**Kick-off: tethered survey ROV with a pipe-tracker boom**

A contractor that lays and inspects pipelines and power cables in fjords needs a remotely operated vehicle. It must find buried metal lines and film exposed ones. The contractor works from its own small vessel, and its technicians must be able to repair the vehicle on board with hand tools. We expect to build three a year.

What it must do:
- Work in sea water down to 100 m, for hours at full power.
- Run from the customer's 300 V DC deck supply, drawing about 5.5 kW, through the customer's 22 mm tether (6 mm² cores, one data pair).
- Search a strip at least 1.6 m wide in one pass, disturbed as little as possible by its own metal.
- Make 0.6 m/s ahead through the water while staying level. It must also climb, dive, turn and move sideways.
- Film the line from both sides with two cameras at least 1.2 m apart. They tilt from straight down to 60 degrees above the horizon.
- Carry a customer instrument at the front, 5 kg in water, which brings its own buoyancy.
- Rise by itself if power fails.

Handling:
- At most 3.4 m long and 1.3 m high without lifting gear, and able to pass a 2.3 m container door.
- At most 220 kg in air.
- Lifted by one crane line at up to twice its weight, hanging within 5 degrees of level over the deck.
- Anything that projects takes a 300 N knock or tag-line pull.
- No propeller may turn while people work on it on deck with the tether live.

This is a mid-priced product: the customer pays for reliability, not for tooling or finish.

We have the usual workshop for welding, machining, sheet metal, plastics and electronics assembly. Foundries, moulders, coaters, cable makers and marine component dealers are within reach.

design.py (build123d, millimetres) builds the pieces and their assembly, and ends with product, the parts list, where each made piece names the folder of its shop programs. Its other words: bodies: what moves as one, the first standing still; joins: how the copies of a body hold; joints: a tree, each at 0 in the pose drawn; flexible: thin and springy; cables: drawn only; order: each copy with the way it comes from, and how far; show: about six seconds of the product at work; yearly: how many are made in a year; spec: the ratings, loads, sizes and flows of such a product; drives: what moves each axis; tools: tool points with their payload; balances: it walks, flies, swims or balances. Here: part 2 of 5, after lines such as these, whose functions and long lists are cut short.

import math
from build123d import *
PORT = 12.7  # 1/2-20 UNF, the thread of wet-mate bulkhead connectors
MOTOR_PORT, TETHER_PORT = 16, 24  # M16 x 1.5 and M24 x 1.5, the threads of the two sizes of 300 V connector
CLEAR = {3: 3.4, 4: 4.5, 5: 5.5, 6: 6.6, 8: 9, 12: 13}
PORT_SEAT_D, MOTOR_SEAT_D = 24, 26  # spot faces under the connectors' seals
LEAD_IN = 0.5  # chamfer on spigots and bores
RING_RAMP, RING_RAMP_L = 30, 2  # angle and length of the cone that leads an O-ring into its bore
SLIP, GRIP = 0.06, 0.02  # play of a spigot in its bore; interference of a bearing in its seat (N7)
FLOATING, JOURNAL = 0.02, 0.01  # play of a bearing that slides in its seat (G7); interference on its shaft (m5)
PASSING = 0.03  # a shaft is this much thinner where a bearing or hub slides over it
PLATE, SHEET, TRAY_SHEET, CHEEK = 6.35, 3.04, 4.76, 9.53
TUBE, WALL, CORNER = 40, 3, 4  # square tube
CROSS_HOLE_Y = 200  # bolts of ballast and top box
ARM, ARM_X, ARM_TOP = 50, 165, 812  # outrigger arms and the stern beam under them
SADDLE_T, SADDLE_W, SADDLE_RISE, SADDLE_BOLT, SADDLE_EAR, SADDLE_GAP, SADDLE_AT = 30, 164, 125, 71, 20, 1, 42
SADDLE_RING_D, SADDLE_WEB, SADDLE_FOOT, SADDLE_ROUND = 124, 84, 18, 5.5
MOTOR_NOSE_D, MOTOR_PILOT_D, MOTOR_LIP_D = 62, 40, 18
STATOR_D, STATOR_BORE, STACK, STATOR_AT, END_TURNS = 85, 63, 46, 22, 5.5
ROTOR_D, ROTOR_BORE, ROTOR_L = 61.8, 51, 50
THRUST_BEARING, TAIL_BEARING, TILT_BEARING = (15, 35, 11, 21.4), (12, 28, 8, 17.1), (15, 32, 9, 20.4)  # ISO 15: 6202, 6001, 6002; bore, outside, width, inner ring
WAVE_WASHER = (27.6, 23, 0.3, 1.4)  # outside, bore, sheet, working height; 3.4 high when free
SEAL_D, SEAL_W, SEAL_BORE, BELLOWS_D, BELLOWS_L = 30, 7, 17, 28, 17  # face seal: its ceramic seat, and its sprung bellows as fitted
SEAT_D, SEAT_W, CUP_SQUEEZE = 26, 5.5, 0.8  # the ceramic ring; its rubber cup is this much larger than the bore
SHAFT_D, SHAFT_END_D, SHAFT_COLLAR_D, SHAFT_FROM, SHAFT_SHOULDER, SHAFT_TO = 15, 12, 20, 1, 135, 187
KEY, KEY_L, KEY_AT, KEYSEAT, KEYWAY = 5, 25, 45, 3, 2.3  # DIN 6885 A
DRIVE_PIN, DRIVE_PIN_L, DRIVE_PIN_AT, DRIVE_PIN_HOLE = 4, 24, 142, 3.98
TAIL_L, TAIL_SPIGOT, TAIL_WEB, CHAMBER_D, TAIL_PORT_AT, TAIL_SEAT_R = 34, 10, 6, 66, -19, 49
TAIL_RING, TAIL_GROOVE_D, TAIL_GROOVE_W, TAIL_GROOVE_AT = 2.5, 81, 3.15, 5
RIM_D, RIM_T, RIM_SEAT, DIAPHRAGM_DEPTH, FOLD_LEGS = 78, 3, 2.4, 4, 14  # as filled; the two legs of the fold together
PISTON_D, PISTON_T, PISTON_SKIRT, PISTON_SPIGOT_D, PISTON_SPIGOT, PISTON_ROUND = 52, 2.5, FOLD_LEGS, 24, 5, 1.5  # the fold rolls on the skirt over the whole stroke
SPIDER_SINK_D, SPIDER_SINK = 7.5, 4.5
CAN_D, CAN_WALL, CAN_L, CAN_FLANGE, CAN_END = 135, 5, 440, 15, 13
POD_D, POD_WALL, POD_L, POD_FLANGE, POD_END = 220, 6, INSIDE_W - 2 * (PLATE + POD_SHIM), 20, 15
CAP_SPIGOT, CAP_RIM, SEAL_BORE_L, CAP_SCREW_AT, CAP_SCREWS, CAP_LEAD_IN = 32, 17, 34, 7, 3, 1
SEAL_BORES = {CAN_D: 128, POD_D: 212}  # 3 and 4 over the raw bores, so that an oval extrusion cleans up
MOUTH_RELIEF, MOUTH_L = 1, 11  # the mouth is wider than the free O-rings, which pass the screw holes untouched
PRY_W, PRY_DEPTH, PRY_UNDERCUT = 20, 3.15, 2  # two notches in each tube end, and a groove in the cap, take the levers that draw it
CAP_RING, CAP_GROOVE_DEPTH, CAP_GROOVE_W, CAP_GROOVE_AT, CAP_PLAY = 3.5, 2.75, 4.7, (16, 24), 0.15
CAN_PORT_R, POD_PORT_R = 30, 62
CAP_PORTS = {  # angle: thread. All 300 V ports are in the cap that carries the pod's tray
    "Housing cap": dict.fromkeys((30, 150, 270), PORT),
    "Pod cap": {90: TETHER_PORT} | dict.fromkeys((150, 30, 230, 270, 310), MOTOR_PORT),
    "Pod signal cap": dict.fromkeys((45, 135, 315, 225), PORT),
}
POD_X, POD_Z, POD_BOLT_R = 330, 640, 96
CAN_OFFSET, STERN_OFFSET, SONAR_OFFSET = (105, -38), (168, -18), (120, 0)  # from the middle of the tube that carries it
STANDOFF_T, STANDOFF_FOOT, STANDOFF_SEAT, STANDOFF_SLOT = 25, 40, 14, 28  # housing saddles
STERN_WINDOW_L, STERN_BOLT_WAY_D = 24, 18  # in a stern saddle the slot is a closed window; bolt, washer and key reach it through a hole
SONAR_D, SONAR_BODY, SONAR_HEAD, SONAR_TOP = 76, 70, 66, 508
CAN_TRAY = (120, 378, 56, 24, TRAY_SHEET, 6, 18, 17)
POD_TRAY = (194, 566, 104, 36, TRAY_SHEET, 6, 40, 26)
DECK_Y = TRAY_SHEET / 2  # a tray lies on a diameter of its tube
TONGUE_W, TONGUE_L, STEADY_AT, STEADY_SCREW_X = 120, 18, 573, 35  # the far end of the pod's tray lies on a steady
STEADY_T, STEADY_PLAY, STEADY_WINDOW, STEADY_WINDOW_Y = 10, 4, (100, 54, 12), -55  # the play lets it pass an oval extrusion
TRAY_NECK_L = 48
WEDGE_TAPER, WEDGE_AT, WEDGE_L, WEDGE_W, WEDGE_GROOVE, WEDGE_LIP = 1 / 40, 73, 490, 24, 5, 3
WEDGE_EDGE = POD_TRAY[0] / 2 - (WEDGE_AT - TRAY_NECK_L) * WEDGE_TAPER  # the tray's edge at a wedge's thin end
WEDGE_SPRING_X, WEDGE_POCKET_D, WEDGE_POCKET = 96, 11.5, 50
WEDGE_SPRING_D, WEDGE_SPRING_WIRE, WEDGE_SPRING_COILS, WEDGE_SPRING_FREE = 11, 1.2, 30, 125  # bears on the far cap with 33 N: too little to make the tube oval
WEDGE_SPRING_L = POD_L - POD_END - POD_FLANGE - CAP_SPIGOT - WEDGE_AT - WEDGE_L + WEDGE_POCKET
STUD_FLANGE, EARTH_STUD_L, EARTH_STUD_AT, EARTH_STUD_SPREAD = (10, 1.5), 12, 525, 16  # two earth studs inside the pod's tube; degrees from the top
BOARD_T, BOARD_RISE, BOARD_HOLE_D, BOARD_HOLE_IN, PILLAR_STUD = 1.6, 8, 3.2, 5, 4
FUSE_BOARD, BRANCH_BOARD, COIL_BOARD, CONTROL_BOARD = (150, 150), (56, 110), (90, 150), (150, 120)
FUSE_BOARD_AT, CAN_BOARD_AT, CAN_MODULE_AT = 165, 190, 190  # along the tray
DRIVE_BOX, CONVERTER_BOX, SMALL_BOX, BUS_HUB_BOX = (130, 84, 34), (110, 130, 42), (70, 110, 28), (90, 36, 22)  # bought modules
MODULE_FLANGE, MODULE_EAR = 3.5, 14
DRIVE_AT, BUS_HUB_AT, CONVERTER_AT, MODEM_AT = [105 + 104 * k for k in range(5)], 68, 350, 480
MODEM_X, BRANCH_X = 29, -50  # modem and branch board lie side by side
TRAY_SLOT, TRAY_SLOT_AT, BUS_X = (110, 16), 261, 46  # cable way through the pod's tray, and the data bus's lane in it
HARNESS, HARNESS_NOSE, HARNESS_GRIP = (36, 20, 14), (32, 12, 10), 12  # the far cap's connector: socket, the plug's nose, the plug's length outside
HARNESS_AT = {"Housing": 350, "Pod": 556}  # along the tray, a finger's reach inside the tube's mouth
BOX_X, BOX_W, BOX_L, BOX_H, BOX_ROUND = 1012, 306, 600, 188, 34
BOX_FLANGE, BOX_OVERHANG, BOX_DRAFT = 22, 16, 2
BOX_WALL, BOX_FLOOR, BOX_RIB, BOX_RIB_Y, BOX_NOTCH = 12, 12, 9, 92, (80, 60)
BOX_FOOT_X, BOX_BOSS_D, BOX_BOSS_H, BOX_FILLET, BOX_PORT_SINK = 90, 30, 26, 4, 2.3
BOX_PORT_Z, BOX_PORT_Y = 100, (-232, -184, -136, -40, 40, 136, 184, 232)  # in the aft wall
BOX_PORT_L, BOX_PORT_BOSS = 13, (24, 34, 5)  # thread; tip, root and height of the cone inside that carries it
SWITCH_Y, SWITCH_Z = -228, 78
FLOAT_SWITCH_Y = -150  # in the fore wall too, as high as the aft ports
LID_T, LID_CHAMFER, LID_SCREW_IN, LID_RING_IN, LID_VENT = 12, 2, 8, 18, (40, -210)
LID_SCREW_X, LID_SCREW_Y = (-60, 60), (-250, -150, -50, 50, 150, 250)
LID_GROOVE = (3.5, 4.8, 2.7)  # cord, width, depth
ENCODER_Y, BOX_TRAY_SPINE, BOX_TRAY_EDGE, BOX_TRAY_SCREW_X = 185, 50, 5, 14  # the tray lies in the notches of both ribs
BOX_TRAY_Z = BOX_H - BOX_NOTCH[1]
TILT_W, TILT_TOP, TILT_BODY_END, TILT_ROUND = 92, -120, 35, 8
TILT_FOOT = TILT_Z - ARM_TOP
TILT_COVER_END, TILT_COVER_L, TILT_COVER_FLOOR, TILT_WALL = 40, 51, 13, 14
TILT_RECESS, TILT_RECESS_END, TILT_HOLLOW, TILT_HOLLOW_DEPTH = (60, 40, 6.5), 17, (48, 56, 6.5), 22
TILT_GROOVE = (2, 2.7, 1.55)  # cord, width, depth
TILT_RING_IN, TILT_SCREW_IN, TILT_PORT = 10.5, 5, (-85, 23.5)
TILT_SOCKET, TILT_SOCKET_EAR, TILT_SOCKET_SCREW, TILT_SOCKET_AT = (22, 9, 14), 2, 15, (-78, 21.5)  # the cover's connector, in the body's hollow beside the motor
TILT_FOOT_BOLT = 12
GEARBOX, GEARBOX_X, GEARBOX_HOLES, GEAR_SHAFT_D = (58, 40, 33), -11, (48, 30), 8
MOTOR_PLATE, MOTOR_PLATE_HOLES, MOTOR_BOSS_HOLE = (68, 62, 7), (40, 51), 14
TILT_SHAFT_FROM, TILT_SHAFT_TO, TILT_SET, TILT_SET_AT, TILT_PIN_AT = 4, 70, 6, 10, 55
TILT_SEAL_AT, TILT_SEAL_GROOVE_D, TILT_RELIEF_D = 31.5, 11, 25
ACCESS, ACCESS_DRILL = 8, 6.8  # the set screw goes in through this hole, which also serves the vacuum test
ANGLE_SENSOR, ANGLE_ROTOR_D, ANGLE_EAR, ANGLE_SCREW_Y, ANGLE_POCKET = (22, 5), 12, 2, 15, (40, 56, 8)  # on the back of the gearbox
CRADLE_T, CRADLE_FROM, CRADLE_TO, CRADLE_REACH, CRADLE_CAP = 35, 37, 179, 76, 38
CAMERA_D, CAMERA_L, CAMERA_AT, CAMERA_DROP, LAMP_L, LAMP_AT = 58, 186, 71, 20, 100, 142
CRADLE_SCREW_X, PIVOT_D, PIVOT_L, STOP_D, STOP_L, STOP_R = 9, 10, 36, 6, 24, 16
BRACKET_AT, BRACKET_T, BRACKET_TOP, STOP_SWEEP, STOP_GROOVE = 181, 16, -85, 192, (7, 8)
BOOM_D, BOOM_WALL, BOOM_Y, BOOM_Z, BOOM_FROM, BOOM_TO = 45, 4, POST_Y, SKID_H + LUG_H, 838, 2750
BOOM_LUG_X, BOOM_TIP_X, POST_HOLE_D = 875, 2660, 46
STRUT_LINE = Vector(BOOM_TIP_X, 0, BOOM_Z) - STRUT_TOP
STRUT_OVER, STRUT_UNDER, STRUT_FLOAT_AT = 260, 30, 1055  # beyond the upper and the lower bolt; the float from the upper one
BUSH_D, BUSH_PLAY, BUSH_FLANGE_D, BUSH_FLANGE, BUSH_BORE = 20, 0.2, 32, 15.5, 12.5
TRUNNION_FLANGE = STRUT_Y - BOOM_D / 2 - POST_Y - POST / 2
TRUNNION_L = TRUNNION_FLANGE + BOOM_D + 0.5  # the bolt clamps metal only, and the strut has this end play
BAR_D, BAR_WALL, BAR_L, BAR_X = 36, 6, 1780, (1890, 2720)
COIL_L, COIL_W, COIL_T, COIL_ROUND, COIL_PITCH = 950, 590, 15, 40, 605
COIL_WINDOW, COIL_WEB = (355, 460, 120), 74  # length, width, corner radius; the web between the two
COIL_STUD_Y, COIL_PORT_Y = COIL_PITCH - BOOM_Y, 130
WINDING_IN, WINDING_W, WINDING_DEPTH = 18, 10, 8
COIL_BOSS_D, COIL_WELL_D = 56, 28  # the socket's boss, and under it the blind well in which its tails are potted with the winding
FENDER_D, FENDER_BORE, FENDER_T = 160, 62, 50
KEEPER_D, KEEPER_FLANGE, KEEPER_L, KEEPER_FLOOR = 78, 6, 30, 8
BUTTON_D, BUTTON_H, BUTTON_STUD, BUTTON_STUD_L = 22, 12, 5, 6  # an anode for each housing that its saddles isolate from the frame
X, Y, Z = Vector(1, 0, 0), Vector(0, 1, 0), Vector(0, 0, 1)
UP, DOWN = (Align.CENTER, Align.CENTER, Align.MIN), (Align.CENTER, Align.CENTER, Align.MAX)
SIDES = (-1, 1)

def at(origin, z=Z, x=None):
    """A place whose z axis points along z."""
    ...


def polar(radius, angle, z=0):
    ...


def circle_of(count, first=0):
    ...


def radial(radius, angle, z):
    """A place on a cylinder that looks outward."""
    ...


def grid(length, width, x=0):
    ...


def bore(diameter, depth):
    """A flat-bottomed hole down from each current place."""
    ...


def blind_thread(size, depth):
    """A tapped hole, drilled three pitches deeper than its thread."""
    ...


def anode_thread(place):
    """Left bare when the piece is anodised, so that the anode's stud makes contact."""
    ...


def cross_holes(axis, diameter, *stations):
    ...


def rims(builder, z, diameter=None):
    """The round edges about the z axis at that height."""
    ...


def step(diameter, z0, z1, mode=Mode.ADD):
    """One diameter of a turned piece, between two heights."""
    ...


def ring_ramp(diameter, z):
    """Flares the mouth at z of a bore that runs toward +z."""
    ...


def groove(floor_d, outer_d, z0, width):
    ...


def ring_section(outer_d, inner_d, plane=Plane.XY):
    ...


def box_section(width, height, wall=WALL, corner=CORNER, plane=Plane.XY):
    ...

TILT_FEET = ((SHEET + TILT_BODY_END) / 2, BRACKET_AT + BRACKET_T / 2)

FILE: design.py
# ---------------------------------------------------------------- Pressure housings


def pressure_tube(diameter, wall, length):
    seal = SEAL_BORES[diameter]
    mouth = seal + 2 * MOUTH_RELIEF
    ends = (Location(), at(Z * length, -Z))
    with BuildPart() as tube:
        extrude(ring_section(diameter, diameter - 2 * wall), amount=length)
        with Locations(*ends):
            Cylinder(seal / 2, SEAL_BORE_L, align=UP, mode=Mode.SUBTRACT)
            Cylinder(mouth / 2, MOUTH_L, align=UP, mode=Mode.SUBTRACT)
            with Locations((0, 0, MOUTH_L)):
                Cone(mouth / 2, seal / 2, MOUTH_RELIEF / math.tan(math.radians(RING_RAMP)), align=UP, mode=Mode.SUBTRACT)
        chamfer(rims(tube, 0, mouth) + rims(tube, length, mouth), LEAD_IN)
        with Locations(*ends):
            Box(2 * diameter, PRY_W, PRY_DEPTH, align=UP, mode=Mode.SUBTRACT)
        with Locations(*[radial(diameter / 2, a, z) for a in circle_of(CAP_SCREWS, 90) for z in (CAP_SCREW_AT, length - CAP_SCREW_AT)]):
            bore(CLEAR[4], wall)
    return tube.part


def end_cap(diameter, flange, end, port_r, ports, tray=None):
    """The flange seats on the tube at z = 0; the spigot, with a land for the screws and two O-ring grooves, points to +z."""
    seal = SEAL_BORES[diameter]
    spigot, land = seal - CAP_PLAY, seal + 2 * (MOUTH_RELIEF - CAP_PLAY)
    floor = end - flange
    with BuildPart() as cap:
        step(diameter, -flange, 0)
        step(land, 0, MOUTH_L)
        step(spigot, MOUTH_L, CAP_SPIGOT)
        chamfer(rims(cap, -flange) + rims(cap, CAP_SPIGOT), CAP_LEAD_IN)
        chamfer(rims(cap, MOUTH_L, land), LEAD_IN)
        groove(seal - 2 * PRY_UNDERCUT, land, 0, PRY_DEPTH)
        for z in CAP_GROOVE_AT:
            groove(seal - 2 * CAP_GROOVE_DEPTH, spigot, z - CAP_GROOVE_W / 2, CAP_GROOVE_W)
        step(seal - 2 * CAP_RIM, floor, CAP_SPIGOT, Mode.SUBTRACT)
        for angle, size in ports.items():
            with Locations(polar(port_r, angle, floor)):
                bore(size, end)
        if tray:
            with Locations(*[(side * tray[6], DECK_Y - tray[7], floor) for side in SIDES]):
                blind_thread(4, 7)
        with Locations(*[radial(land / 2, a, CAP_SCREW_AT) for a in circle_of(CAP_SCREWS, 90)]):
            blind_thread(4, 11)
        anode_thread(at(Z * -flange, -Z))
    return cap.part


def make_housing_tube():
    with BuildPart() as tube:
        add(pressure_tube(CAN_D, CAN_WALL, CAN_L - 2 * CAN_FLANGE))
    return tube.part


def make_pod_tube():
    with BuildPart() as tube:
        add(pressure_tube(POD_D, POD_WALL, POD_L - 2 * POD_FLANGE))
    return tube.part


def make_housing_cap():
    with BuildPart() as cap:
        add(end_cap(CAN_D, CAN_FLANGE, CAN_END, CAN_PORT_R, CAP_PORTS["Housing cap"], CAN_TRAY))
    return cap.part


POD_EARTHS = {  # left bare when the caps are anodised
    cap: [at((x, y, POD_END - POD_FLANGE), Z, polar(1, heading)) for x, y, heading in spots]
    for cap, spots in (("Pod cap", ((-8, 20, 0), (-24, 30, 100))), ("Pod signal cap", ((-22, -30, 300),)))
}
EARTH_STUDS = [at(polar(POD_D / 2 - POD_WALL, 90 - side * EARTH_STUD_SPREAD, EARTH_STUD_AT), polar(-1, 90 - side * EARTH_STUD_SPREAD), Z * side) for side in SIDES]


def pod_end(name, tray=None):
    with BuildPart() as cap:
        add(end_cap(POD_D, POD_FLANGE, POD_END, POD_PORT_R, CAP_PORTS[name], tray))
        with Locations(*[at(polar(POD_BOLT_R, a, -POD_FLANGE), -Z) for a in circle_of(4, 45)]):
            blind_thread(6, 12)
        with Locations(*POD_EARTHS[name]):
            blind_thread(5, 8)
    return cap.part


def make_pod_cap():
    with BuildPart() as cap:
        add(pod_end("Pod cap", POD_TRAY))
    return cap.part


def make_pod_signal_cap():
    with BuildPart() as cap:
        add(pod_end("Pod signal cap"))
    return cap.part


def board_holes(board):
    """Four corners, and on a wide board two more between them."""
    width, length = (size - 2 * BOARD_HOLE_IN for size in board)
    return grid(width, length) + [(0, side * length / 2) for side in SIDES if width > 100]


def module_holes(module):
    return [(side * (module[0] + MODULE_EAR) / 2, 0) for side in SIDES]


def tray(width, length, neck, foot, thickness, radius, screw_x, screw_y, taper=0):
    """The deck's top is y = 0 and runs along z; the foot is bent down at z = 0 and bolts to the cap."""
    with BuildPart() as deck:
        with BuildSketch(Plane.YZ) as section:
            Polygon((0, 0), (0, TRAY_NECK_L), (-thickness, TRAY_NECK_L), (-thickness, thickness), (-foot, thickness), (-foot, 0), align=None)
            fillet(section.vertices().sort_by_distance((-thickness, thickness, 0))[0], radius)
            fillet(section.vertices().sort_by_distance((0, 0, 0))[0], radius + thickness)
        extrude(amount=neck / 2, both=True)
        with BuildSketch(Plane.XZ) as outline:
            with Locations((0, TRAY_NECK_L)):
                Trapezoid(width, length - TRAY_NECK_L, 90 - math.degrees(math.atan(taper)), align=(Align.CENTER, Align.MIN))
            fillet(outline.vertices(), 6)
        extrude(amount=thickness)
        with Locations(*[(side * screw_x, -screw_y, thickness) for side in SIDES]):
            bore(CLEAR[4], thickness)
    return deck.part


def deck_holes(size, holes, station, aside=0):
    with Locations(*[at((aside + x, 0, station + z), Y) for x, z in holes]):
        Hole(size / 2)


def make_housing_tray():
    with BuildPart() as deck:
        add(tray(*CAN_TRAY))
        deck_holes(3, board_holes(COIL_BOARD), CAN_BOARD_AT)
        deck_holes(4, module_holes(SMALL_BOX), CAN_MODULE_AT)
        deck_holes(4, module_holes(HARNESS), HARNESS_AT["Housing"])
    return deck.part


def make_pod_tray():
    with BuildPart() as deck:
        add(tray(*POD_TRAY, WEDGE_TAPER))
        with BuildSketch(Plane.XZ), Locations((0, POD_TRAY[1])):
            RectangleRounded(TONGUE_W, 2 * TONGUE_L, 6)
        extrude(amount=TRAY_SHEET)
        deck_holes(CLEAR[4], [(side * STEADY_SCREW_X, 0) for side in SIDES], STEADY_AT)
        deck_holes(3, board_holes(FUSE_BOARD), FUSE_BOARD_AT)
        deck_holes(4, module_holes(CONVERTER_BOX), CONVERTER_AT)
        deck_holes(4, module_holes(BUS_HUB_BOX), BUS_HUB_AT)
        deck_holes(4, module_holes(SMALL_BOX), MODEM_AT, MODEM_X)
        deck_holes(3, board_holes(BRANCH_BOARD), MODEM_AT, BRANCH_X)
        deck_holes(4, module_holes(HARNESS), HARNESS_AT["Pod"])
        for station in DRIVE_AT:
            deck_holes(4, module_holes(DRIVE_BOX), station)
        with BuildSketch(Plane.XZ), Locations((0, TRAY_SLOT_AT)):
            SlotOverall(*TRAY_SLOT)
        extrude(amount=TRAY_SHEET, mode=Mode.SUBTRACT)
    return deck.part


def make_heat_wedge():
    """Its back fits the pod's bore, its groove takes the tray's edge; z runs from its thin end."""
    edge = Plane((WEDGE_EDGE, 0, 0), x_dir=Y, z_dir=(1, 0, WEDGE_TAPER))
    with BuildPart() as wedge:
        with BuildSketch():
            Circle(POD_D / 2 - POD_WALL)
            Rectangle(POD_D, WEDGE_W, mode=Mode.INTERSECT)
        extrude(amount=WEDGE_L)
        split(bisect_by=edge.offset(-WEDGE_LIP), keep=Keep.TOP)
        with Locations(edge):
            Box(WEDGE_GROOVE, 3 * WEDGE_L, WEDGE_W, align=DOWN, mode=Mode.SUBTRACT)
        with Locations((WEDGE_SPRING_X, 0, WEDGE_L)):
            bore(WEDGE_POCKET_D, WEDGE_POCKET)
    return wedge.part


def make_wedge_spring():
    # drawn as the sleeve that its coils fill
    with BuildPart() as spring:
        extrude(ring_section(WEDGE_SPRING_D, WEDGE_SPRING_D - 2 * WEDGE_SPRING_WIRE), amount=WEDGE_SPRING_L)
    return spring.part


def make_tray_steady():
    """A horseshoe that slides in the pod's bore; the tray's tongue lies on its bridge."""
    with BuildPart() as steady:
        with BuildSketch():
            Circle((POD_D - 2 * POD_WALL - STEADY_PLAY) / 2)
            with Locations((0, -DECK_Y)):
                RectangleRounded(TONGUE_W + 2 * SADDLE_ROUND + 1, POD_D, SADDLE_ROUND, align=(Align.CENTER, Align.MIN), mode=Mode.SUBTRACT)
            with Locations((0, STEADY_WINDOW_Y)):
                RectangleRounded(*STEADY_WINDOW, mode=Mode.SUBTRACT)  # lets the air pass along the drives
            with PolarLocations(WEDGE_EDGE - WEDGE_L * WEDGE_TAPER - 2 * WEDGE_LIP, 2):
                RectangleRounded(POD_D, WEDGE_W + 2 * SADDLE_ROUND, SADDLE_ROUND, align=(Align.MIN, Align.CENTER), mode=Mode.SUBTRACT)  # the wedges go in through these
        extrude(amount=STEADY_T)
        with Locations(*[at((side * STEADY_SCREW_X, -DECK_Y, STEADY_T / 2), Y) for side in SIDES]):
            blind_thread(4, 14)
    return steady.part


def bare_board(size):
    with BuildPart() as board:
        with BuildSketch():
            Rectangle(*size)
            with Locations(*board_holes(size)):
                Circle(BOARD_HOLE_D / 2, mode=Mode.SUBTRACT)
        extrude(amount=BOARD_T)
    return board.part


def make_fuse_board():
    with BuildPart() as board:
        add(bare_board(FUSE_BOARD))
    return board.part


def make_branch_board():
    with BuildPart() as board:
        add(bare_board(BRANCH_BOARD))
    return board.part


def make_coil_driver_board():
    with BuildPart() as board:
        add(bare_board(COIL_BOARD))
    return board.part


def make_control_board():
    with BuildPart() as board:
        add(bare_board(CONTROL_BOARD))
    return board.part


def standoff_saddle(diameter, offset, window=None):
    """Bolts to the face of a frame tube that runs along z through the origin, and seats a housing at the offset."""
    centre, seat = Vector(offset), TUBE / 2 + STANDOFF_SEAT
    lean = math.degrees(math.atan2(offset[1], offset[0]))
    horns = [centre + polar(diameter / 2 + 8, 180 + lean + side * 48) for side in SIDES]
    with BuildPart() as saddle:
        with BuildSketch() as outline:
            Polygon((TUBE / 2, -STANDOFF_FOOT / 2), horns[1], centre, horns[0], (TUBE / 2, STANDOFF_FOOT / 2), align=None)
            with Locations(centre):
                Circle(diameter / 2, mode=Mode.SUBTRACT)
            with Locations((seat, 0)):
                RectangleRounded(window or offset[0] - seat, STANDOFF_SLOT, SADDLE_ROUND, align=(Align.MIN, Align.CENTER), mode=Mode.SUBTRACT)  # room for the bolt's head
        extrude(amount=STANDOFF_T)
        with Locations(at((seat, 0, STANDOFF_T / 2), X)):
            bore(CLEAR[8], STANDOFF_SEAT)
    return saddle.part


def make_housing_saddle():
    with BuildPart() as saddle:
        add(standoff_saddle(CAN_D, CAN_OFFSET))
    return saddle.part


def make_stern_saddle():
    """Bears the lift of the stern floats too, so its horns are joined."""
    window_end = TUBE / 2 + STANDOFF_SEAT + STERN_WINDOW_L
    with BuildPart() as saddle:
        add(standoff_saddle(CAN_D, STERN_OFFSET, STERN_WINDOW_L))
        with Locations(at((STERN_OFFSET[0], 0, STANDOFF_T / 2), X)):
            bore(STERN_BOLT_WAY_D, STERN_OFFSET[0] - window_end)
    return saddle.part


def make_sonar_saddle():
    with BuildPart() as saddle:
        add(standoff_saddle(SONAR_D, SONAR_OFFSET))
    return saddle.part


# ---------------------------------------------------------------- Top box

BOX_SLOPE = math.tan(math.radians(BOX_DRAFT))
LID_SCREWS = [(side * (BOX_W / 2 - LID_SCREW_IN), y) for side in SIDES for y in LID_SCREW_Y] + [(x, side * (BOX_L / 2 - LID_SCREW_IN)) for side in SIDES for x in LID_SCREW_X]
BOX_FEET = grid(2 * BOX_FOOT_X, 2 * CROSS_HOLE_Y)
BOX_TRAY_SCREWS = grid(2 * BOX_TRAY_SCREW_X, 2 * BOX_RIB_Y)


def box_inset(z):
    """How far the wall's outside stands in from the flange's edge at that height."""
    return BOX_OVERHANG + (BOX_H - z) * BOX_SLOPE


def box_port(side, y, z):
    return at((side * (BOX_W / 2 - box_inset(z) - BOX_PORT_SINK), y, z), X * side)


BOX_PORTS = [box_port(-1, y, BOX_PORT_Z) for y in BOX_PORT_Y]
SWITCH_PORT = box_port(1, SWITCH_Y, SWITCH_Z)
FLOAT_SWITCH_PORT = box_port(1, FLOAT_SWITCH_Y, BOX_PORT_Z)


def drafted(width, length, corner, z0, z1, x=0, y=0):
    """A block that is width x length at z1, and narrows by the draft toward z0."""
    less = abs(z1 - z0) * BOX_SLOPE
    with BuildPart() as block:
        for z, inset in ((z0, less), (z1, 0)):
            with BuildSketch(Plane.XY.offset(z)), Locations((x, y)):
                RectangleRounded(width - 2 * inset, length - 2 * inset, corner - inset)
        loft(ruled=True)
    return block.part


def box_casting(stock=0):
    """The tub as it leaves the sand, with that much stock on its rim."""
    top, grow = BOX_H + stock, 2 * stock * BOX_SLOPE
    inside_w, inside_l = (size - 2 * (BOX_OVERHANG + BOX_WALL) + grow for size in (BOX_W, BOX_L))
    middle_l = 2 * BOX_RIB_Y - BOX_RIB + grow
    end_l = (inside_l - 2 * BOX_RIB_Y - BOX_RIB + grow) / 2
    with BuildPart() as tub:
        add(drafted(BOX_W - 2 * BOX_OVERHANG + grow, BOX_L - 2 * BOX_OVERHANG + grow, BOX_ROUND - 6 + grow / 2, 0, top))
        fillet(tub.edges().group_by(Axis.Z)[0], BOX_FILLET)
        add(drafted(BOX_W + grow, BOX_L + grow, BOX_ROUND + grow / 2, BOX_H - BOX_FLANGE, top))
        under_flange = tub.faces().filter_by(Plane.XY).filter_by_position(Axis.Z, 1, BOX_H - 1)[0]
        fillet(under_flange.inner_wires()[0].edges(), BOX_FILLET)
        for length, y in ((middle_l, 0), (end_l, (inside_l - end_l) / 2), (end_l, (end_l - inside_l) / 2)):
            add(drafted(inside_w, length, BOX_ROUND - 16 + grow / 2, BOX_FLOOR, top, y=y), mode=Mode.SUBTRACT)
        fillet(tub.edges().filter_by(lambda e: abs(e.bounding_box().max.Z - BOX_FLOOR) < 1e-3), BOX_FILLET + 1)
        with Locations(*[(x, y, BOX_FLOOR) for x, y in BOX_FEET]):
            Cone(BOX_BOSS_D / 2, BOX_BOSS_D / 2 - 3, BOX_BOSS_H - BOX_FLOOR, align=UP)
        fillet(tub.edges().filter_by(lambda e: e.geom_type == GeomType.CIRCLE and abs(2 * e.radius - BOX_BOSS_D) < 1e-3 and abs(e.arc_center.Z - BOX_FLOOR) < 1e-3), BOX_FILLET)
        with Locations(*[port * Pos(0, 0, -BOX_PORT_L) for port in (*BOX_PORTS, SWITCH_PORT, FLOAT_SWITCH_PORT)]):
            Cone(BOX_PORT_BOSS[0] / 2, BOX_PORT_BOSS[1] / 2, BOX_PORT_BOSS[2], align=UP)
        with BuildSketch(Plane.XZ), Locations((0, BOX_H - BOX_NOTCH[1])):
            Trapezoid(BOX_NOTCH[0] + 2 * stock * math.tan(math.radians(10)), BOX_NOTCH[1] + stock, 80, rotation=180, align=(Align.CENTER, Align.MAX))
        extrude(amount=BOX_RIB_Y + 30, both=True, mode=Mode.SUBTRACT)  # cable ways over both ribs
    return tub.part


LID_RING = (BOX_W - 2 * LID_RING_IN, BOX_L - 2 * LID_RING_IN, BOX_ROUND - 8)


def seal_track(path, width, plane):
    """The outline of a face groove round a rounded rectangle."""
    return box_section(path[0] + width, path[1] + width, width, path[2] + width / 2, plane)


def make_top_box():
    with BuildPart() as box:
        add(box_casting())
        extrude(seal_track(LID_RING, LID_GROOVE[1], Plane.XY.offset(BOX_H)), amount=-LID_GROOVE[2], mode=Mode.SUBTRACT)
        with Locations(*[(x, y, BOX_H) for x, y in LID_SCREWS]):
            blind_thread(5, 12)
        with Locations(*[at((x, y, 0), -Z) for x, y in BOX_FEET]):
            blind_thread(8, 17)
        with Locations(*[(x, y, BOX_TRAY_Z) for x, y in BOX_TRAY_SCREWS]):
            blind_thread(4, 9)
        with Locations(*BOX_PORTS, SWITCH_PORT, FLOAT_SWITCH_PORT):
            Cylinder(PORT_SEAT_D / 2, 5, align=UP, mode=Mode.SUBTRACT)
            bore(PORT, BOX_PORT_L)
    return box.part


def make_box_lid():
    with BuildPart() as lid:
        with BuildSketch():
            RectangleRounded(BOX_W, BOX_L, BOX_ROUND)
        extrude(amount=LID_T)
        chamfer(lid.edges().group_by(Axis.Z)[-1], LID_CHAMFER)
        with Locations(*LID_SCREWS):
            Hole(CLEAR[5] / 2)
        with Locations(LID_VENT):
            Hole(PORT / 2)
    return lid.part


def make_box_tray():
    """Carries the control board and the video encoder clear of the floor; nothing hangs on the lid."""
    with BuildPart() as deck:
        with BuildSketch() as outline:
            Rectangle(*[size + 2 * BOX_TRAY_EDGE for size in CONTROL_BOARD])
            with Locations((0, ENCODER_Y)):
                Rectangle(SMALL_BOX[0] + 2 * MODULE_EAR, SMALL_BOX[1])
                Rectangle(BOX_TRAY_SPINE, ENCODER_Y + BOX_RIB_Y + BOX_RIB, align=(Align.CENTER, Align.MAX))
            fillet(outline.vertices(), BOX_TRAY_EDGE)
        extrude(amount=TRAY_SHEET)
        with Locations(*BOX_TRAY_SCREWS):
            Hole(CLEAR[4] / 2)
        with Locations(*board_holes(CONTROL_BOARD)):
            Hole(3 / 2)
        with Locations((0, ENCODER_Y)), Locations(*module_holes(SMALL_BOX)):
            Hole(4 / 2)
    return deck.part


# ---------------------------------------------------------------- Tilt unit

TILT_SEAT_D = TILT_BEARING[1] - GRIP
TILT_COVER_H, TILT_COVER_X = TILT_COVER_END - TILT_TOP, (TILT_COVER_END + TILT_TOP) / 2
TILT_RING = (TILT_COVER_H - 2 * TILT_RING_IN - 2, TILT_W - 2 * TILT_RING_IN - 2, TILT_ROUND + 2.5)
TILT_SCREWS = [(TILT_COVER_X + k * (TILT_COVER_H / 2 - 9), side * (TILT_W / 2 - TILT_SCREW_IN)) for k in (-1, 0, 1) for side in SIDES]
CRADLE_SCREW_AT = (CAMERA_AT + LAMP_AT) / 2
TILT_ACCESS = radial(TILT_W / 2, 90, TILT_SET_AT)
TILT_ANODE = radial(TILT_W / 2, 270, TILT_FEET[0])
ANGLE_SCREWS = [(0, side * ANGLE_SCREW_Y) for side in SIDES]
TILT_SOCKET_PLACE = at((*TILT_SOCKET_AT, SHEET + TILT_HOLLOW_DEPTH), -Z)
TILT_SOCKET_SCREWS = [Pos(side * TILT_SOCKET_SCREW, 0) for side in SIDES]


def foot_threads(z):
    with Locations(*[at((TILT_FOOT, side * TILT_FOOT_BOLT, z), X) for side in SIDES]):
        blind_thread(6, 17)


def make_tilt_body():
    bearing_end = TILT_RECESS_END + TILT_BEARING[2]
    with BuildPart() as body:
        with BuildSketch(Plane.XY.offset(SHEET)), Locations((TILT_TOP, 0)):
            RectangleRounded(TILT_FOOT - TILT_TOP, TILT_W, TILT_ROUND, align=(Align.MIN, Align.CENTER))
        extrude(amount=TILT_BODY_END - SHEET)
        with BuildSketch(Plane.XY.offset(SHEET)), Locations((GEARBOX_X, 0)):
            RectangleRounded(*TILT_RECESS)
        extrude(amount=TILT_RECESS_END - SHEET, mode=Mode.SUBTRACT)
        with BuildSketch(Plane.XY.offset(SHEET)), Locations((TILT_TOP + TILT_WALL + 4, 0)):
            RectangleRounded(*TILT_HOLLOW, align=(Align.MIN, Align.CENTER))
        extrude(amount=TILT_HOLLOW_DEPTH, mode=Mode.SUBTRACT)
        step(TILT_SEAT_D, TILT_RECESS_END, bearing_end, Mode.SUBTRACT)
        step(TILT_RELIEF_D, bearing_end, bearing_end + 1, Mode.SUBTRACT)
        step(SHAFT_D + 0.1, bearing_end, TILT_BODY_END, Mode.SUBTRACT)
        chamfer(rims(body, TILT_RECESS_END, TILT_SEAT_D), LEAD_IN)
        ring_ramp(SHAFT_D + 0.1, bearing_end + 1)
        extrude(seal_track(TILT_RING, TILT_GROOVE[1], Plane((TILT_COVER_X, 0, SHEET))), amount=TILT_GROOVE[2], mode=Mode.SUBTRACT)
        with Locations(*[at((x, y, SHEET), -Z) for x, y in TILT_SCREWS + grid(*MOTOR_PLATE_HOLES, GEARBOX_X)]):
            blind_thread(4, 11)
        with Locations(TILT_SOCKET_PLACE), Locations(*TILT_SOCKET_SCREWS):
            blind_thread(3, 5)
        foot_threads(TILT_FEET[0])
        with Locations(TILT_ACCESS):
            bore(ACCESS, 10)
            bore(ACCESS_DRILL, (TILT_W - TILT_RECESS[1]) / 2)
        anode_thread(TILT_ANODE)
    return body.part


TILT_COVER_SINK = 11  # the screw heads are sunk in the cover's back


def make_tilt_cover():
    """Its rim lies on z = 0, its back at -z."""
    with BuildPart() as cover:
        with BuildSketch(), Locations((TILT_COVER_X, 0)):
            RectangleRounded(TILT_COVER_H, TILT_W, TILT_ROUND)
        extrude(amount=-TILT_COVER_L)
        with BuildSketch(), Locations((TILT_COVER_X, 0)):
            RectangleRounded(TILT_COVER_H - 2 * TILT_WALL, TILT_W - 2 * TILT_WALL, TILT_ROUND)
        extrude(amount=TILT_COVER_FLOOR - TILT_COVER_L, mode=Mode.SUBTRACT)
        with BuildSketch(Plane.XY.offset(TILT_COVER_FLOOR - TILT_COVER_L)):
            RectangleRounded(*ANGLE_POCKET)
        extrude(amount=-ANGLE_SENSOR[1], mode=Mode.SUBTRACT)
        with Locations(*[at((x, y, -TILT_COVER_L), -Z) for x, y in TILT_SCREWS]):
            CounterBoreHole(CLEAR[4] / 2, SPIDER_SINK_D / 2, TILT_COVER_SINK)
        with Locations(TILT_PORT):
            Hole(PORT / 2)
    return cover.part

def make_motor_plate():
    with BuildPart() as plate:
        with BuildSketch():
            with Locations((GEARBOX_X, 0)):
                RectangleRounded(*MOTOR_PLATE)
            Circle(MOTOR_BOSS_HOLE / 2, mode=Mode.SUBTRACT)
            with Locations(*grid(*GEARBOX_HOLES, GEARBOX_X), *grid(*MOTOR_PLATE_HOLES, GEARBOX_X)):
                Circle(CLEAR[4] / 2, mode=Mode.SUBTRACT)
        extrude(amount=SHEET)
    return plate.part


def make_tilt_shaft():
    with BuildPart() as shaft:
        step(SHAFT_COLLAR_D, TILT_SHAFT_FROM, TILT_RECESS_END)
        step(SHAFT_D - PASSING, TILT_RECESS_END, TILT_SHAFT_TO)
        step(SHAFT_D + JOURNAL, TILT_RECESS_END, TILT_RECESS_END + TILT_BEARING[2])
        chamfer(rims(shaft, TILT_SHAFT_FROM) + rims(shaft, TILT_SHAFT_TO), LEAD_IN)
        groove(TILT_SEAL_GROOVE_D, SHAFT_D, TILT_SEAL_AT - TAIL_GROOVE_W / 2, TAIL_GROOVE_W)
        step(GEAR_SHAFT_D + 0.1, TILT_SHAFT_FROM, TILT_RECESS_END, Mode.SUBTRACT)
        with Locations(radial(SHAFT_COLLAR_D / 2, 90, TILT_SET_AT)):
            bore(TILT_SET, SHAFT_COLLAR_D / 2)
        cross_holes(X, DRIVE_PIN, TILT_PIN_AT)
    return shaft.part


def make_camera_cradle():
    """The shaft runs along z; camera and lamp lie along x, out at +y."""
    split_at = CRADLE_REACH - SADDLE_GAP
    with BuildPart() as cradle:
        with BuildSketch(Plane.YZ):
            with Locations((-CRADLE_T / 2, CRADLE_FROM)):
                Rectangle(split_at + CRADLE_T / 2, CRADLE_TO - CRADLE_FROM, align=Align.MIN)
            with Locations((CRADLE_REACH, CAMERA_AT), (CRADLE_REACH, LAMP_AT)):
                Circle(CAMERA_D / 2, mode=Mode.SUBTRACT)
            with Locations((10, CRADLE_SCREW_AT + 10)):
                RectangleRounded(32, 62, 8, mode=Mode.SUBTRACT)
        extrude(amount=CRADLE_T / 2, both=True)
        with Locations(at((0, 0, CRADLE_FROM), -Z)):
            bore(SHAFT_D + 0.1, TILT_SHAFT_TO - CRADLE_FROM + 1)
        cross_holes(X, DRIVE_PIN, TILT_PIN_AT)
        with Locations((0, 0, CRADLE_TO)):
            bore(PIVOT_D, PIVOT_L / 2)
        with Locations((0, STOP_R, CRADLE_TO)):
            bore(STOP_D, STOP_L - STOP_GROOVE[1])
        with Locations(*[at((side * CRADLE_SCREW_X, split_at, CRADLE_SCREW_AT), Y) for side in SIDES]):
            blind_thread(5, 18)
    return cradle.part


def make_cradle_cap():
    with BuildPart() as cap:
        with BuildSketch(Plane.YZ) as outline:
            with Locations((CRADLE_REACH + SADDLE_GAP, CRADLE_FROM)):
                Rectangle(CRADLE_CAP - SADDLE_GAP, CRADLE_TO - CRADLE_FROM, align=Align.MIN)
            fillet(outline.vertices().group_by(Axis.X)[-1], CAMERA_D / 2 + 3)
            with Locations((CRADLE_REACH, CAMERA_AT), (CRADLE_REACH, LAMP_AT)):
                Circle(CAMERA_D / 2, mode=Mode.SUBTRACT)
        extrude(amount=CRADLE_T / 2, both=True)
        with Locations(*[at((side * CRADLE_SCREW_X, CRADLE_REACH, CRADLE_SCREW_AT), Y) for side in SIDES]):
            Hole(CLEAR[5] / 2)
    return cap.part


def make_tilt_bracket():
    with BuildPart() as bracket:
        with BuildSketch() as outline:
            with Locations((BRACKET_TOP, 0)):
                Rectangle(TILT_FOOT - BRACKET_TOP, ARM, align=(Align.MIN, Align.CENTER))
            fillet(outline.vertices().group_by(Axis.X)[0], 12)
            Circle((PIVOT_D + 0.1) / 2, mode=Mode.SUBTRACT)
        extrude(amount=BRACKET_T)
        with BuildSketch():
            with BuildLine(mode=Mode.PRIVATE):
                sweep_of_pin = CenterArc((0, 0), STOP_R, 180 - STOP_SWEEP / 2, STOP_SWEEP)
            SlotArc(sweep_of_pin, STOP_GROOVE[0])  # its ends are the hard stops
        extrude(amount=STOP_GROOVE[1], mode=Mode.SUBTRACT)
        foot_threads(BRACKET_T / 2)
    return bracket.part


# ---------------------------------------------------------------- Boom


def make_boom_member():
    with BuildPart() as member:
        extrude(ring_section(BOOM_D, BOOM_D - 2 * BOOM_WALL), amount=BOOM_TO - BOOM_FROM)
        cross_holes(X, BUSH_D, BOOM_LUG_X - BOOM_FROM, BOOM_TIP_X - BOOM_FROM)
        cross_holes(Y, CLEAR[12], *[x - BOOM_FROM for x in BAR_X])
    return member.part


def make_boom_strut():
    with BuildPart() as strut:
        extrude(ring_section(BOOM_D, BOOM_D - 2 * BOOM_WALL, Plane.XY.offset(-STRUT_OVER)), amount=STRUT_OVER + STRUT_LINE.length + STRUT_UNDER)
        cross_holes(X, BUSH_D, 0, STRUT_LINE.length)
    return strut.part


def make_strut_bush():
    with BuildPart() as bush:
        step(BUSH_FLANGE_D, 0, BUSH_FLANGE)
        step(BUSH_D - BUSH_PLAY, BUSH_FLANGE, BUSH_FLANGE + BOOM_D)
        chamfer(rims(bush, BUSH_FLANGE + BOOM_D), LEAD_IN)
        Hole(BUSH_BORE / 2)
    return bush.part


def make_strut_trunnion():
    """Its bolt draws it hard against the beam's end plate, so that it takes the strut's bending."""
    with BuildPart() as trunnion:
        step(BUSH_FLANGE_D, 0, TRUNNION_FLANGE)
        step(BUSH_D - BUSH_PLAY, TRUNNION_FLANGE, TRUNNION_L)
        chamfer(rims(trunnion, TRUNNION_L), LEAD_IN)
        Hole(BUSH_BORE / 2)
    return trunnion.part


def make_member_sleeve():
    """Keeps a bolt from crushing the lower member."""
    with BuildPart() as sleeve:
        step(BUSH_D - BUSH_PLAY, 0, BOOM_D)
        chamfer(rims(sleeve, BOOM_D), LEAD_IN)
        Hole(BUSH_BORE / 2)
    return sleeve.part


STUD_Y = [k * COIL_PITCH + side * COIL_STUD_Y for k in (-1, 0, 1) for side in SIDES]


def make_coil_bar():
    with BuildPart() as bar:
        extrude(ring_section(BAR_D, BAR_D - 2 * BAR_WALL), amount=BAR_L)
        cross_holes(Y, CLEAR[12], *[BAR_L / 2 + y for y in STUD_Y])
    return bar.part


WINDING = (COIL_L - 2 * WINDING_IN, COIL_W - 2 * WINDING_IN, COIL_ROUND - WINDING_IN)


def winding_bed():
    """The groove that the wire is wound into, with the branch that takes its ends to the well under the connector."""
    with BuildSketch(Plane.XY.offset(COIL_T)) as bed:
        add(seal_track(WINDING, WINDING_W, Plane.XY))
        SlotCenterPoint((0, (COIL_PORT_Y + WINDING[1] / 2 - 1) / 2), (0, COIL_PORT_Y), WINDING_W - 2)
        with Locations((0, COIL_PORT_Y)):
            Circle(COIL_WELL_D / 2)
    return bed.sketch


def make_coil_panel():
    with BuildPart() as panel:
        with BuildSketch():
            RectangleRounded(COIL_L, COIL_W, COIL_ROUND)
            with GridLocations(COIL_WINDOW[0] + COIL_WEB, 0, 2, 1):
                RectangleRounded(*COIL_WINDOW, mode=Mode.SUBTRACT)
            with GridLocations(BAR_X[1] - BAR_X[0], 2 * COIL_STUD_Y, 2, 2):
                Circle(CLEAR[12] / 2, mode=Mode.SUBTRACT)
        extrude(amount=COIL_T)
        extrude(winding_bed(), amount=-WINDING_DEPTH, mode=Mode.SUBTRACT)
    return panel.part


def make_coil_boss():
    with BuildPart() as boss:
        step(COIL_BOSS_D, 0, SOCKET_STEM)
        chamfer(rims(boss, SOCKET_STEM), 5)
        Hole(PORT / 2)
    return boss.part


def make_fender_keeper():
    """A cup that holds the ring down; the bolt's head lies inside it."""
    with BuildPart() as keeper:
        step(KEEPER_D, 0, KEEPER_FLANGE)
        step(FENDER_BORE - 2, -KEEPER_L, 0)
        chamfer(rims(keeper, KEEPER_FLANGE) + rims(keeper, -KEEPER_L), 2)
        step(FENDER_BORE - 14, KEEPER_FLOOR - KEEPER_L, KEEPER_FLANGE, Mode.SUBTRACT)
        Hole(CLEAR[8] / 2)
    return keeper.part


# ---------------------------------------------------------------- Bought parts

SOCKET_HEAD = {3: (5.5, 2.5), 4: (7, 3), 5: (8.5, 4), 6: (10, 5), 8: (13, 6)}  # ISO 4762: head, key
HEXAGON = {5: (8, 3.5, 4.7, 6.2), 8: (13, 5.3, 6.8, 9.2), 12: (18, 7.5, 10.8, 14.4)}  # across flats, bolt head, nut, nut with its nylon ring
WASHER = {8: (8.4, 16, 1.6), 12: (13, 37, 3)}  # ISO 7089; M12 is ISO 7093
SOCKET_STEM, SOCKET_HEX, SOCKET_L, COUPLING_D, PLUG_AT, PLUG_L, SLEEVE_D = 14, (19, 8), 30, 16, 14, 72, 22
ELBOW_L = 60
ELBOW_MOUTH = at((ELBOW_L, 0, PLUG_L), X)
# Three shells, none of which mates with another: thread, hexagon, coupling, locking sleeve, tip of the boot
SIGNAL_SHELL, MOTOR_SHELL, TETHER_SHELL = (PORT, SOCKET_HEX[0], COUPLING_D, SLEEVE_D, 13), (MOTOR_PORT, 22, 20, 28, 15), (TETHER_PORT, 32, 30, 38, 20)


def hexagon(across_flats, z0, z1, mode=Mode.ADD):
    extrude(hexagon_section(across_flats, z0), amount=z1 - z0, mode=mode)


def hexagon_section(across_flats, z):
    with BuildSketch(Plane.XY.offset(z)) as section:
        RegularPolygon(across_flats / 2, 6, major_radius=False)
    return section.sketch


def make_cap_screw(size, length):
    head, key = SOCKET_HEAD[size]
    with BuildPart() as screw:
        step(head, 0, size)
        step(size, -length, 0)
        hexagon(key, size / 2, size, Mode.SUBTRACT)
    return screw.part


def make_hexagon_bolt(size, length):
    with BuildPart() as bolt:
        hexagon(HEXAGON[size][0], 0, HEXAGON[size][1])
        step(size, -length, 0)
    return bolt.part


def make_lock_nut(size):
    across_flats, _, height, overall = HEXAGON[size]
    with BuildPart() as nut:
        hexagon(across_flats, 0, height)
        step(across_flats - 1.5, height, overall)
        Hole(size / 2)
    return nut.part


def make_washer(hole, outside, thickness):
    with BuildPart() as washer:
        extrude(ring_section(outside, hole), amount=thickness)
    return washer.part


def make_wave_washer():
    outside, inside, sheet, height = WAVE_WASHER
    wave = (height - sheet) / 2
    edges = [Edge.make_spline([polar(d / 2, a, wave + wave * math.cos(math.radians(3 * a))) for a in circle_of(36)], periodic=True) for d in (inside, outside)]
    with BuildPart() as washer:
        extrude(Face.make_surface_from_curves(*edges), amount=sheet, dir=Z)
    return washer.part


POD_TAG_HOLE = 5.3  # hole in the palm
POD_TAG_B = 9.5  # palm width
POD_TAG_T = 1.7  # palm thickness
POD_TAG_L = 23  # length overall
POD_TAG_TUBE = 5.5  # tube diameter
POD_TAG_INNER = 3.8  # tube bore
POD_TAG_BARREL = 8  # tube length for the crimp


def make_pod_tag_lug():
    end = POD_TAG_L - POD_TAG_B / 2
    with BuildPart() as lug:
        with BuildSketch():
            Circle(POD_TAG_B / 2)
            with Locations((POD_TAG_B / 4, 0)):
                Rectangle(POD_TAG_B / 2 + 0.2, POD_TAG_B)
            Circle(POD_TAG_HOLE / 2, mode=Mode.SUBTRACT)
        extrude(amount=POD_TAG_T)
        with BuildSketch(Plane.YZ.offset(POD_TAG_B / 2)):  # the flat palm opens into the tube
            with Locations((0, POD_TAG_T / 2)):
                RectangleRounded(POD_TAG_B, POD_TAG_T, 0.2 * POD_TAG_T)
        with BuildSketch(Plane.YZ.offset(end - POD_TAG_BARREL)):
            with Locations((0, POD_TAG_TUBE / 2)):
                RectangleRounded(POD_TAG_TUBE, POD_TAG_TUBE, POD_TAG_TUBE / 2 - 0.02)  # as good as round
        loft()
        with BuildSketch(Plane.YZ.offset(end - POD_TAG_BARREL)):
            with Locations((0, POD_TAG_TUBE / 2)):
                Circle(POD_TAG_TUBE / 2)
        extrude(amount=POD_TAG_BARREL)
        with BuildSketch(Plane.YZ.offset(end)):
            with Locations((0, POD_TAG_TUBE / 2)):
                Circle(POD_TAG_INNER / 2)
        extrude(amount=-POD_TAG_BARREL, mode=Mode.SUBTRACT)
        with Locations((end - POD_TAG_BARREL + 1.3, 0, POD_TAG_TUBE)):
            Cylinder(0.8, POD_TAG_TUBE, mode=Mode.SUBTRACT)  # to see that the wire is home
    return lug.part


TAG_HOLE, TAG_PALM, TAG_T, TAG_REACH, TAG_BARREL_D, TAG_BORE, TAG_BARREL = 4.3, 8, 1.6, 14, 4.2, 2.6, 7  # DIN 46234 4-2.5
TAGS = {  # thickness of the palm, and where the wire leaves
    "Earth": (TAG_T, at((TAG_REACH, 0, TAG_BARREL_D / 2), X)),
    "Pod earth": (POD_TAG_T, at((POD_TAG_L - POD_TAG_B / 2, 0, POD_TAG_TUBE / 2), X)),
}


def make_ring_terminal():
    with BuildPart() as lug:
        with BuildSketch():
            Circle(TAG_PALM / 2)
            Rectangle(TAG_REACH - TAG_BARREL, TAG_BARREL_D, align=(Align.MIN, Align.CENTER))
            Circle(TAG_HOLE / 2, mode=Mode.SUBTRACT)
        extrude(amount=TAG_T)
        with Locations(TAGS["Earth"][1]):
            Cylinder(TAG_BARREL_D / 2, TAG_BARREL + 1, align=DOWN)
            bore(TAG_BORE, TAG_BARREL)
    return lug.part


def make_earth_stud():
    with BuildPart() as stud:
        step(STUD_FLANGE[0], 0, STUD_FLANGE[1])
        step(5, STUD_FLANGE[1], STUD_FLANGE[1] + EARTH_STUD_L)
    return stud.part


def make_pin(diameter, length):
    with BuildPart() as pin:
        step(diameter, 0, length)
        chamfer(pin.edges().filter_by(GeomType.CIRCLE), 0.4)
    return pin.part


def make_set_screw():
    with BuildPart() as screw:
        step(TILT_SET, -TILT_SET, 0)
        hexagon(TILT_SET / 2, -2, 0, Mode.SUBTRACT)
    return screw.part


def make_board_pillar():
    with BuildPart() as pillar:
        hexagon(5.5, 0, BOARD_RISE)
        step(3, -PILLAR_STUD, 0)
        step(3, BOARD_RISE - 6, BOARD_RISE, Mode.SUBTRACT)
    return pillar.part


def make_key():
    with BuildPart() as key:
        with BuildSketch():
            SlotOverall(KEY_L, KEY)
        extrude(amount=KEY)
    return key.part


def make_inner_ring(bearing):
    with BuildPart() as ring:
        extrude(ring_section(bearing[3], bearing[0]), amount=bearing[2])
    return ring.part


def make_outer_ring(bearing):
    with BuildPart() as ring:
        extrude(ring_section(bearing[1], bearing[3] + 0.6), amount=bearing[2])
    return ring.part


def make_circlip(outside, inside, thickness, gap, lug_r):
    with BuildPart() as clip:
        with BuildSketch():
            add(ring_section(outside, inside))
            with Locations(*[polar(lug_r, side * (math.degrees(gap / 2 / lug_r) + 9) - 90) for side in SIDES]):
                Circle(1.7)
                Circle(0.8, mode=Mode.SUBTRACT)  # for the pliers
            Rectangle(gap, outside, align=(Align.CENTER, Align.MAX), mode=Mode.SUBTRACT)
        extrude(amount=thickness)
    return clip.part


def make_o_ring(inside, cord):
    with BuildPart() as ring:
        Torus((inside + cord) / 2, cord / 2)
    return ring.part


def make_face_ring(path, cord):
    with BuildPart() as ring:
        with BuildSketch(mode=Mode.PRIVATE) as track:
            RectangleRounded(*path)
        with BuildSketch(Plane.XZ), Locations((path[0] / 2, 0)):
            Circle(cord / 2)
        sweep(path=track.sketch.wire())
    return ring.part


def make_shaft_seal():
    """Backing ring, rubber bellows inside its spring, and the carbon face at +z. The spring is drawn as the sleeve that it fills."""
    with BuildPart() as seal:
        step(BELLOWS_D, 0, 3)
        step(BELLOWS_D - 3, 3, BELLOWS_L - 6)
        step(BELLOWS_D, BELLOWS_L - 6, BELLOWS_L - 1.5)
        step(SEAL_BORE + 6, BELLOWS_L - 1.5, BELLOWS_L)
        step(SEAL_BORE + 1, 6, BELLOWS_L, Mode.SUBTRACT)
        Hole(SHAFT_D / 2 - 0.15)
    return seal.part


def make_seat_cup():
    with BuildPart() as cup:
        step(SEAL_D + CUP_SQUEEZE, 0, SEAL_W - 1)
        step(SEAT_D, SEAL_W - SEAT_W, SEAL_W, Mode.SUBTRACT)
        Hole(MOTOR_LIP_D / 2 + 1)
    return cup.part


def make_diaphragm():
    """Its fold rolls in the gap between the piston's skirt and the dome."""
    crown, fold_r, fold, skin = RIM_T + DIAPHRAGM_DEPTH, (CHAMBER_D + PISTON_D) / 4, (CHAMBER_D - PISTON_D) / 4 - 0.3, 0.8
    top = RIM_T + (DIAPHRAGM_DEPTH + FOLD_LEGS) / 2
    with BuildPart() as diaphragm:
        with BuildSketch(Plane.XZ):
            with Locations((fold_r, top)):
                Circle(fold)
                Circle(fold - skin, mode=Mode.SUBTRACT)
                Rectangle(3 * fold, 2 * fold, align=(Align.CENTER, Align.MAX), mode=Mode.SUBTRACT)
            with Locations((0, crown)):
                Rectangle(fold_r - fold + skin, 2 * skin, align=(Align.MIN, Align.MAX))
            with Locations((fold_r - fold, crown)):
                Rectangle(skin, top - crown, align=Align.MIN)
            with Locations((fold_r + fold - skin, 0)):
                Rectangle(skin, top, align=Align.MIN)
                Rectangle(RIM_D / 2 - fold_r - fold + skin, RIM_T, align=Align.MIN)
        revolve(axis=Axis.Z)
    return diaphragm.part


def make_stator():
    with BuildPart() as stator:
        extrude(ring_section(STATOR_D, STATOR_BORE), amount=STACK)
        with PolarLocations(STATOR_BORE / 2, 18):
            Box(2.4, 1.2, STACK, align=UP, mode=Mode.SUBTRACT)  # slot mouths
    return stator.part


def make_windings():
    with BuildPart() as windings:
        for z in (-END_TURNS, STACK):
            extrude(ring_section(STATOR_D - 4.6, STATOR_BORE + 2.6, Plane.XY.offset(z)), amount=END_TURNS)
        chamfer(rims(windings, -END_TURNS) + rims(windings, STACK + END_TURNS), 1.6)
    return windings.part


def make_rotor():
    with BuildPart() as rotor:
        extrude(ring_section(ROTOR_D, ROTOR_BORE), amount=ROTOR_L)
        with PolarLocations(ROTOR_D / 2, 20):
            Box(5, 0.5, ROTOR_L, align=UP, mode=Mode.SUBTRACT)  # between the magnets
    return rotor.part


def make_bulkhead_socket(shell):
    size, across_flats, coupling_d = shell[:3]
    with BuildPart() as socket:
        step(size, -SOCKET_STEM, 0)
        hexagon(across_flats, 0, SOCKET_HEX[1])
        step(coupling_d, SOCKET_HEX[1], SOCKET_L)
    return socket.part


def make_cable_plug(shell):
    coupling_d, sleeve_d, tip_d = shell[2:]
    with BuildPart() as plug:
        step(sleeve_d, PLUG_AT, SOCKET_L + 12)  # locking sleeve
        with Locations((0, 0, SOCKET_L + 12)):
            Cone(coupling_d / 2 + 1, tip_d / 2, PLUG_L - SOCKET_L - 12, align=UP)
        step(coupling_d, PLUG_AT, SOCKET_L, Mode.SUBTRACT)
    return plug.part


LATCH, LATCH_AT = (6, 3, 0.5), -4  # the plug's barb, which catches in a window of the socket


def make_harness_socket():
    """Its mouth looks toward -y."""
    width, length, height = HARNESS
    with BuildPart() as socket:
        Box(width + 2 * MODULE_EAR, length, MODULE_FLANGE, align=UP)
        Box(width, length, height, align=UP)
        with Locations((0, (HARNESS_NOSE[1] - length) / 2, height / 2)):
            Box(HARNESS_NOSE[0] + 0.2, HARNESS_NOSE[1], HARNESS_NOSE[2] + 0.2, mode=Mode.SUBTRACT)
        with Locations((0, LATCH_AT, height / 2)):
            Box(LATCH[0] + 0.4, LATCH[1] + 0.2, height, align=UP, mode=Mode.SUBTRACT)
        with Locations(*module_holes(HARNESS)):
            Hole(CLEAR[4] / 2)
    return socket.part


def make_harness_plug():
    width, length, height = HARNESS
    with BuildPart() as plug:
        with Locations((0, (HARNESS_NOSE[1] - length) / 2, height / 2)):
            Box(*HARNESS_NOSE)
        with Locations((0, -(length + HARNESS_GRIP) / 2, height / 2)):
            Box(width - 2, HARNESS_GRIP, height - 2)
        with Locations((0, LATCH_AT, (height + HARNESS_NOSE[2]) / 2)):
            Box(*LATCH, align=UP)
    return plug.part


TILT_NOSE = (19, 6, 9)
TILT_LATCH = at((0, TILT_NOSE[1] / 2, TILT_SOCKET[2] + LATCH_AT), Y)


def make_tilt_socket():
    """Its mouth looks toward +z."""
    with BuildPart() as socket:
        with BuildSketch():
            SlotCenterToCenter(2 * TILT_SOCKET_SCREW, TILT_SOCKET[1])
        extrude(amount=TILT_SOCKET_EAR)
        Box(*TILT_SOCKET, align=UP)
        with Locations(Z * TILT_SOCKET[2]):
            Box(TILT_NOSE[0] + 0.2, TILT_NOSE[1] + 0.2, TILT_NOSE[2], align=DOWN, mode=Mode.SUBTRACT)
        with Locations(TILT_LATCH):
            Box(LATCH[0] + 0.4, LATCH[1] + 0.2, TILT_SOCKET[1], align=UP, mode=Mode.SUBTRACT)
        with Locations(*TILT_SOCKET_SCREWS):
            Hole(CLEAR[3] / 2)
    return socket.part


def make_tilt_plug():
    with BuildPart() as plug:
        with Locations(Z * TILT_SOCKET[2]):
            Box(*TILT_NOSE, align=DOWN)
            Box(TILT_SOCKET[0] - 1, TILT_SOCKET[1] - 1, HARNESS_GRIP, align=UP)
        with Locations(TILT_LATCH):
            Box(*LATCH, align=UP)
    return plug.part


def make_slab(size):
    with BuildPart() as slab:
        Box(*size, align=UP)
    return slab.part


def make_elbow_plug():
    with BuildPart() as plug:
        step(SLEEVE_D + 2, PLUG_AT, SOCKET_L + 18)
        step(SLEEVE_D - 2, SOCKET_L + 18, PLUG_L + 12)
        with Locations(at(Z * PLUG_L, X)):
            Cone(8.5, 6.5, ELBOW_L, align=UP)
        step(COUPLING_D, PLUG_AT, SOCKET_L, Mode.SUBTRACT)
    return plug.part


def make_port_plug():
    with BuildPart() as plug:
        step(PORT, -SOCKET_STEM + 2, 0)
        hexagon(SOCKET_HEX[0], 0, SOCKET_HEX[1])
    return plug.part


def make_fill_valve():
    """The nipple of a quick coupling; its poppet shuts as the hose comes off."""
    with BuildPart() as valve:
        add(make_port_plug())
        step(12, SOCKET_HEX[1], 24)
        groove(10, 12, 14, 3)
        chamfer(rims(valve, 24), 1)
    return valve.part


def make_button_anode():
    with BuildPart() as anode:
        hexagon(BUTTON_D, 0, BUTTON_H)
        step(BUTTON_STUD, -BUTTON_STUD_L, 0)
    return anode.part


def make_depth_sensor():
    with BuildPart() as sensor:
        step(PORT, -SOCKET_STEM, 0)
        hexagon(SOCKET_HEX[0], 0, SOCKET_HEX[1])
        step(18, SOCKET_HEX[1], 34)
        step(4, 28, 34, Mode.SUBTRACT)
    return sensor.part


def make_float_switch():
    """Its stem hangs down toward -y; the ball is drawn at its lowest, and rises by 12 in water."""
    with BuildPart() as switch:
        step(PORT, -SOCKET_STEM, 0)
        hexagon(SOCKET_HEX[0], 0, SOCKET_HEX[1])
        step(12, SOCKET_HEX[1], 48)
        with Locations(at(Z * 42, -Y)):
            Cylinder(4, 74, align=UP)
            with Locations((0, 0, 44)):
                Sphere(26)
    return switch.part


def make_service_switch():
    with BuildPart() as switch:
        step(PORT, -SOCKET_STEM, 0)
        hexagon(SOCKET_HEX[0], 0, SOCKET_HEX[1])
        with BuildSketch(Plane.XY.offset(SOCKET_HEX[1])):
            RectangleRounded(70, 92, 8)
        extrude(amount=20)
        with BuildSketch(Plane.XY.offset(SOCKET_HEX[1] + 4)):
            RectangleRounded(38, 52, 6)  # the handle lies inside its guard
            SlotOverall(40, 10, 90, mode=Mode.SUBTRACT)
        extrude(amount=16, mode=Mode.SUBTRACT)
    return switch.part


def make_module(size):
    """A boxed electronics module on a flange, with its terminal strip on top."""
    width, length, height = size
    with BuildPart() as module:
        Box(width + 2 * MODULE_EAR, length, MODULE_FLANGE, align=UP)
        Box(width, length, height - 8, align=UP)
        Box(width - 20, 14, height, align=UP)
        with Locations(*module_holes(size)):
            Hole(CLEAR[4] / 2)
    return module.part


def make_gear_motor():
    length, width, height = GEARBOX
    with BuildPart() as motor:
        with BuildSketch(), Locations((GEARBOX_X, 0)):
            RectangleRounded(length, width, 3)
        extrude(amount=-height)
        step(13, 0, 1)
        with Locations(at((GEARBOX_X - length / 2, 0, -height / 2), -X)):
            Cylinder(31.5 / 2, 52, align=UP)
            Cylinder(14, 63, align=UP)  # Hall encoder on the motor's back
        step(GEAR_SHAFT_D + 0.1, -height, 1, Mode.SUBTRACT)
        with Locations(*grid(*GEARBOX_HOLES, GEARBOX_X)):
            bore(4, 6)
        with Locations(*[at((x, y, -height), -Z) for x, y in ANGLE_SCREWS]):
            bore(3, 6)
    return motor.part
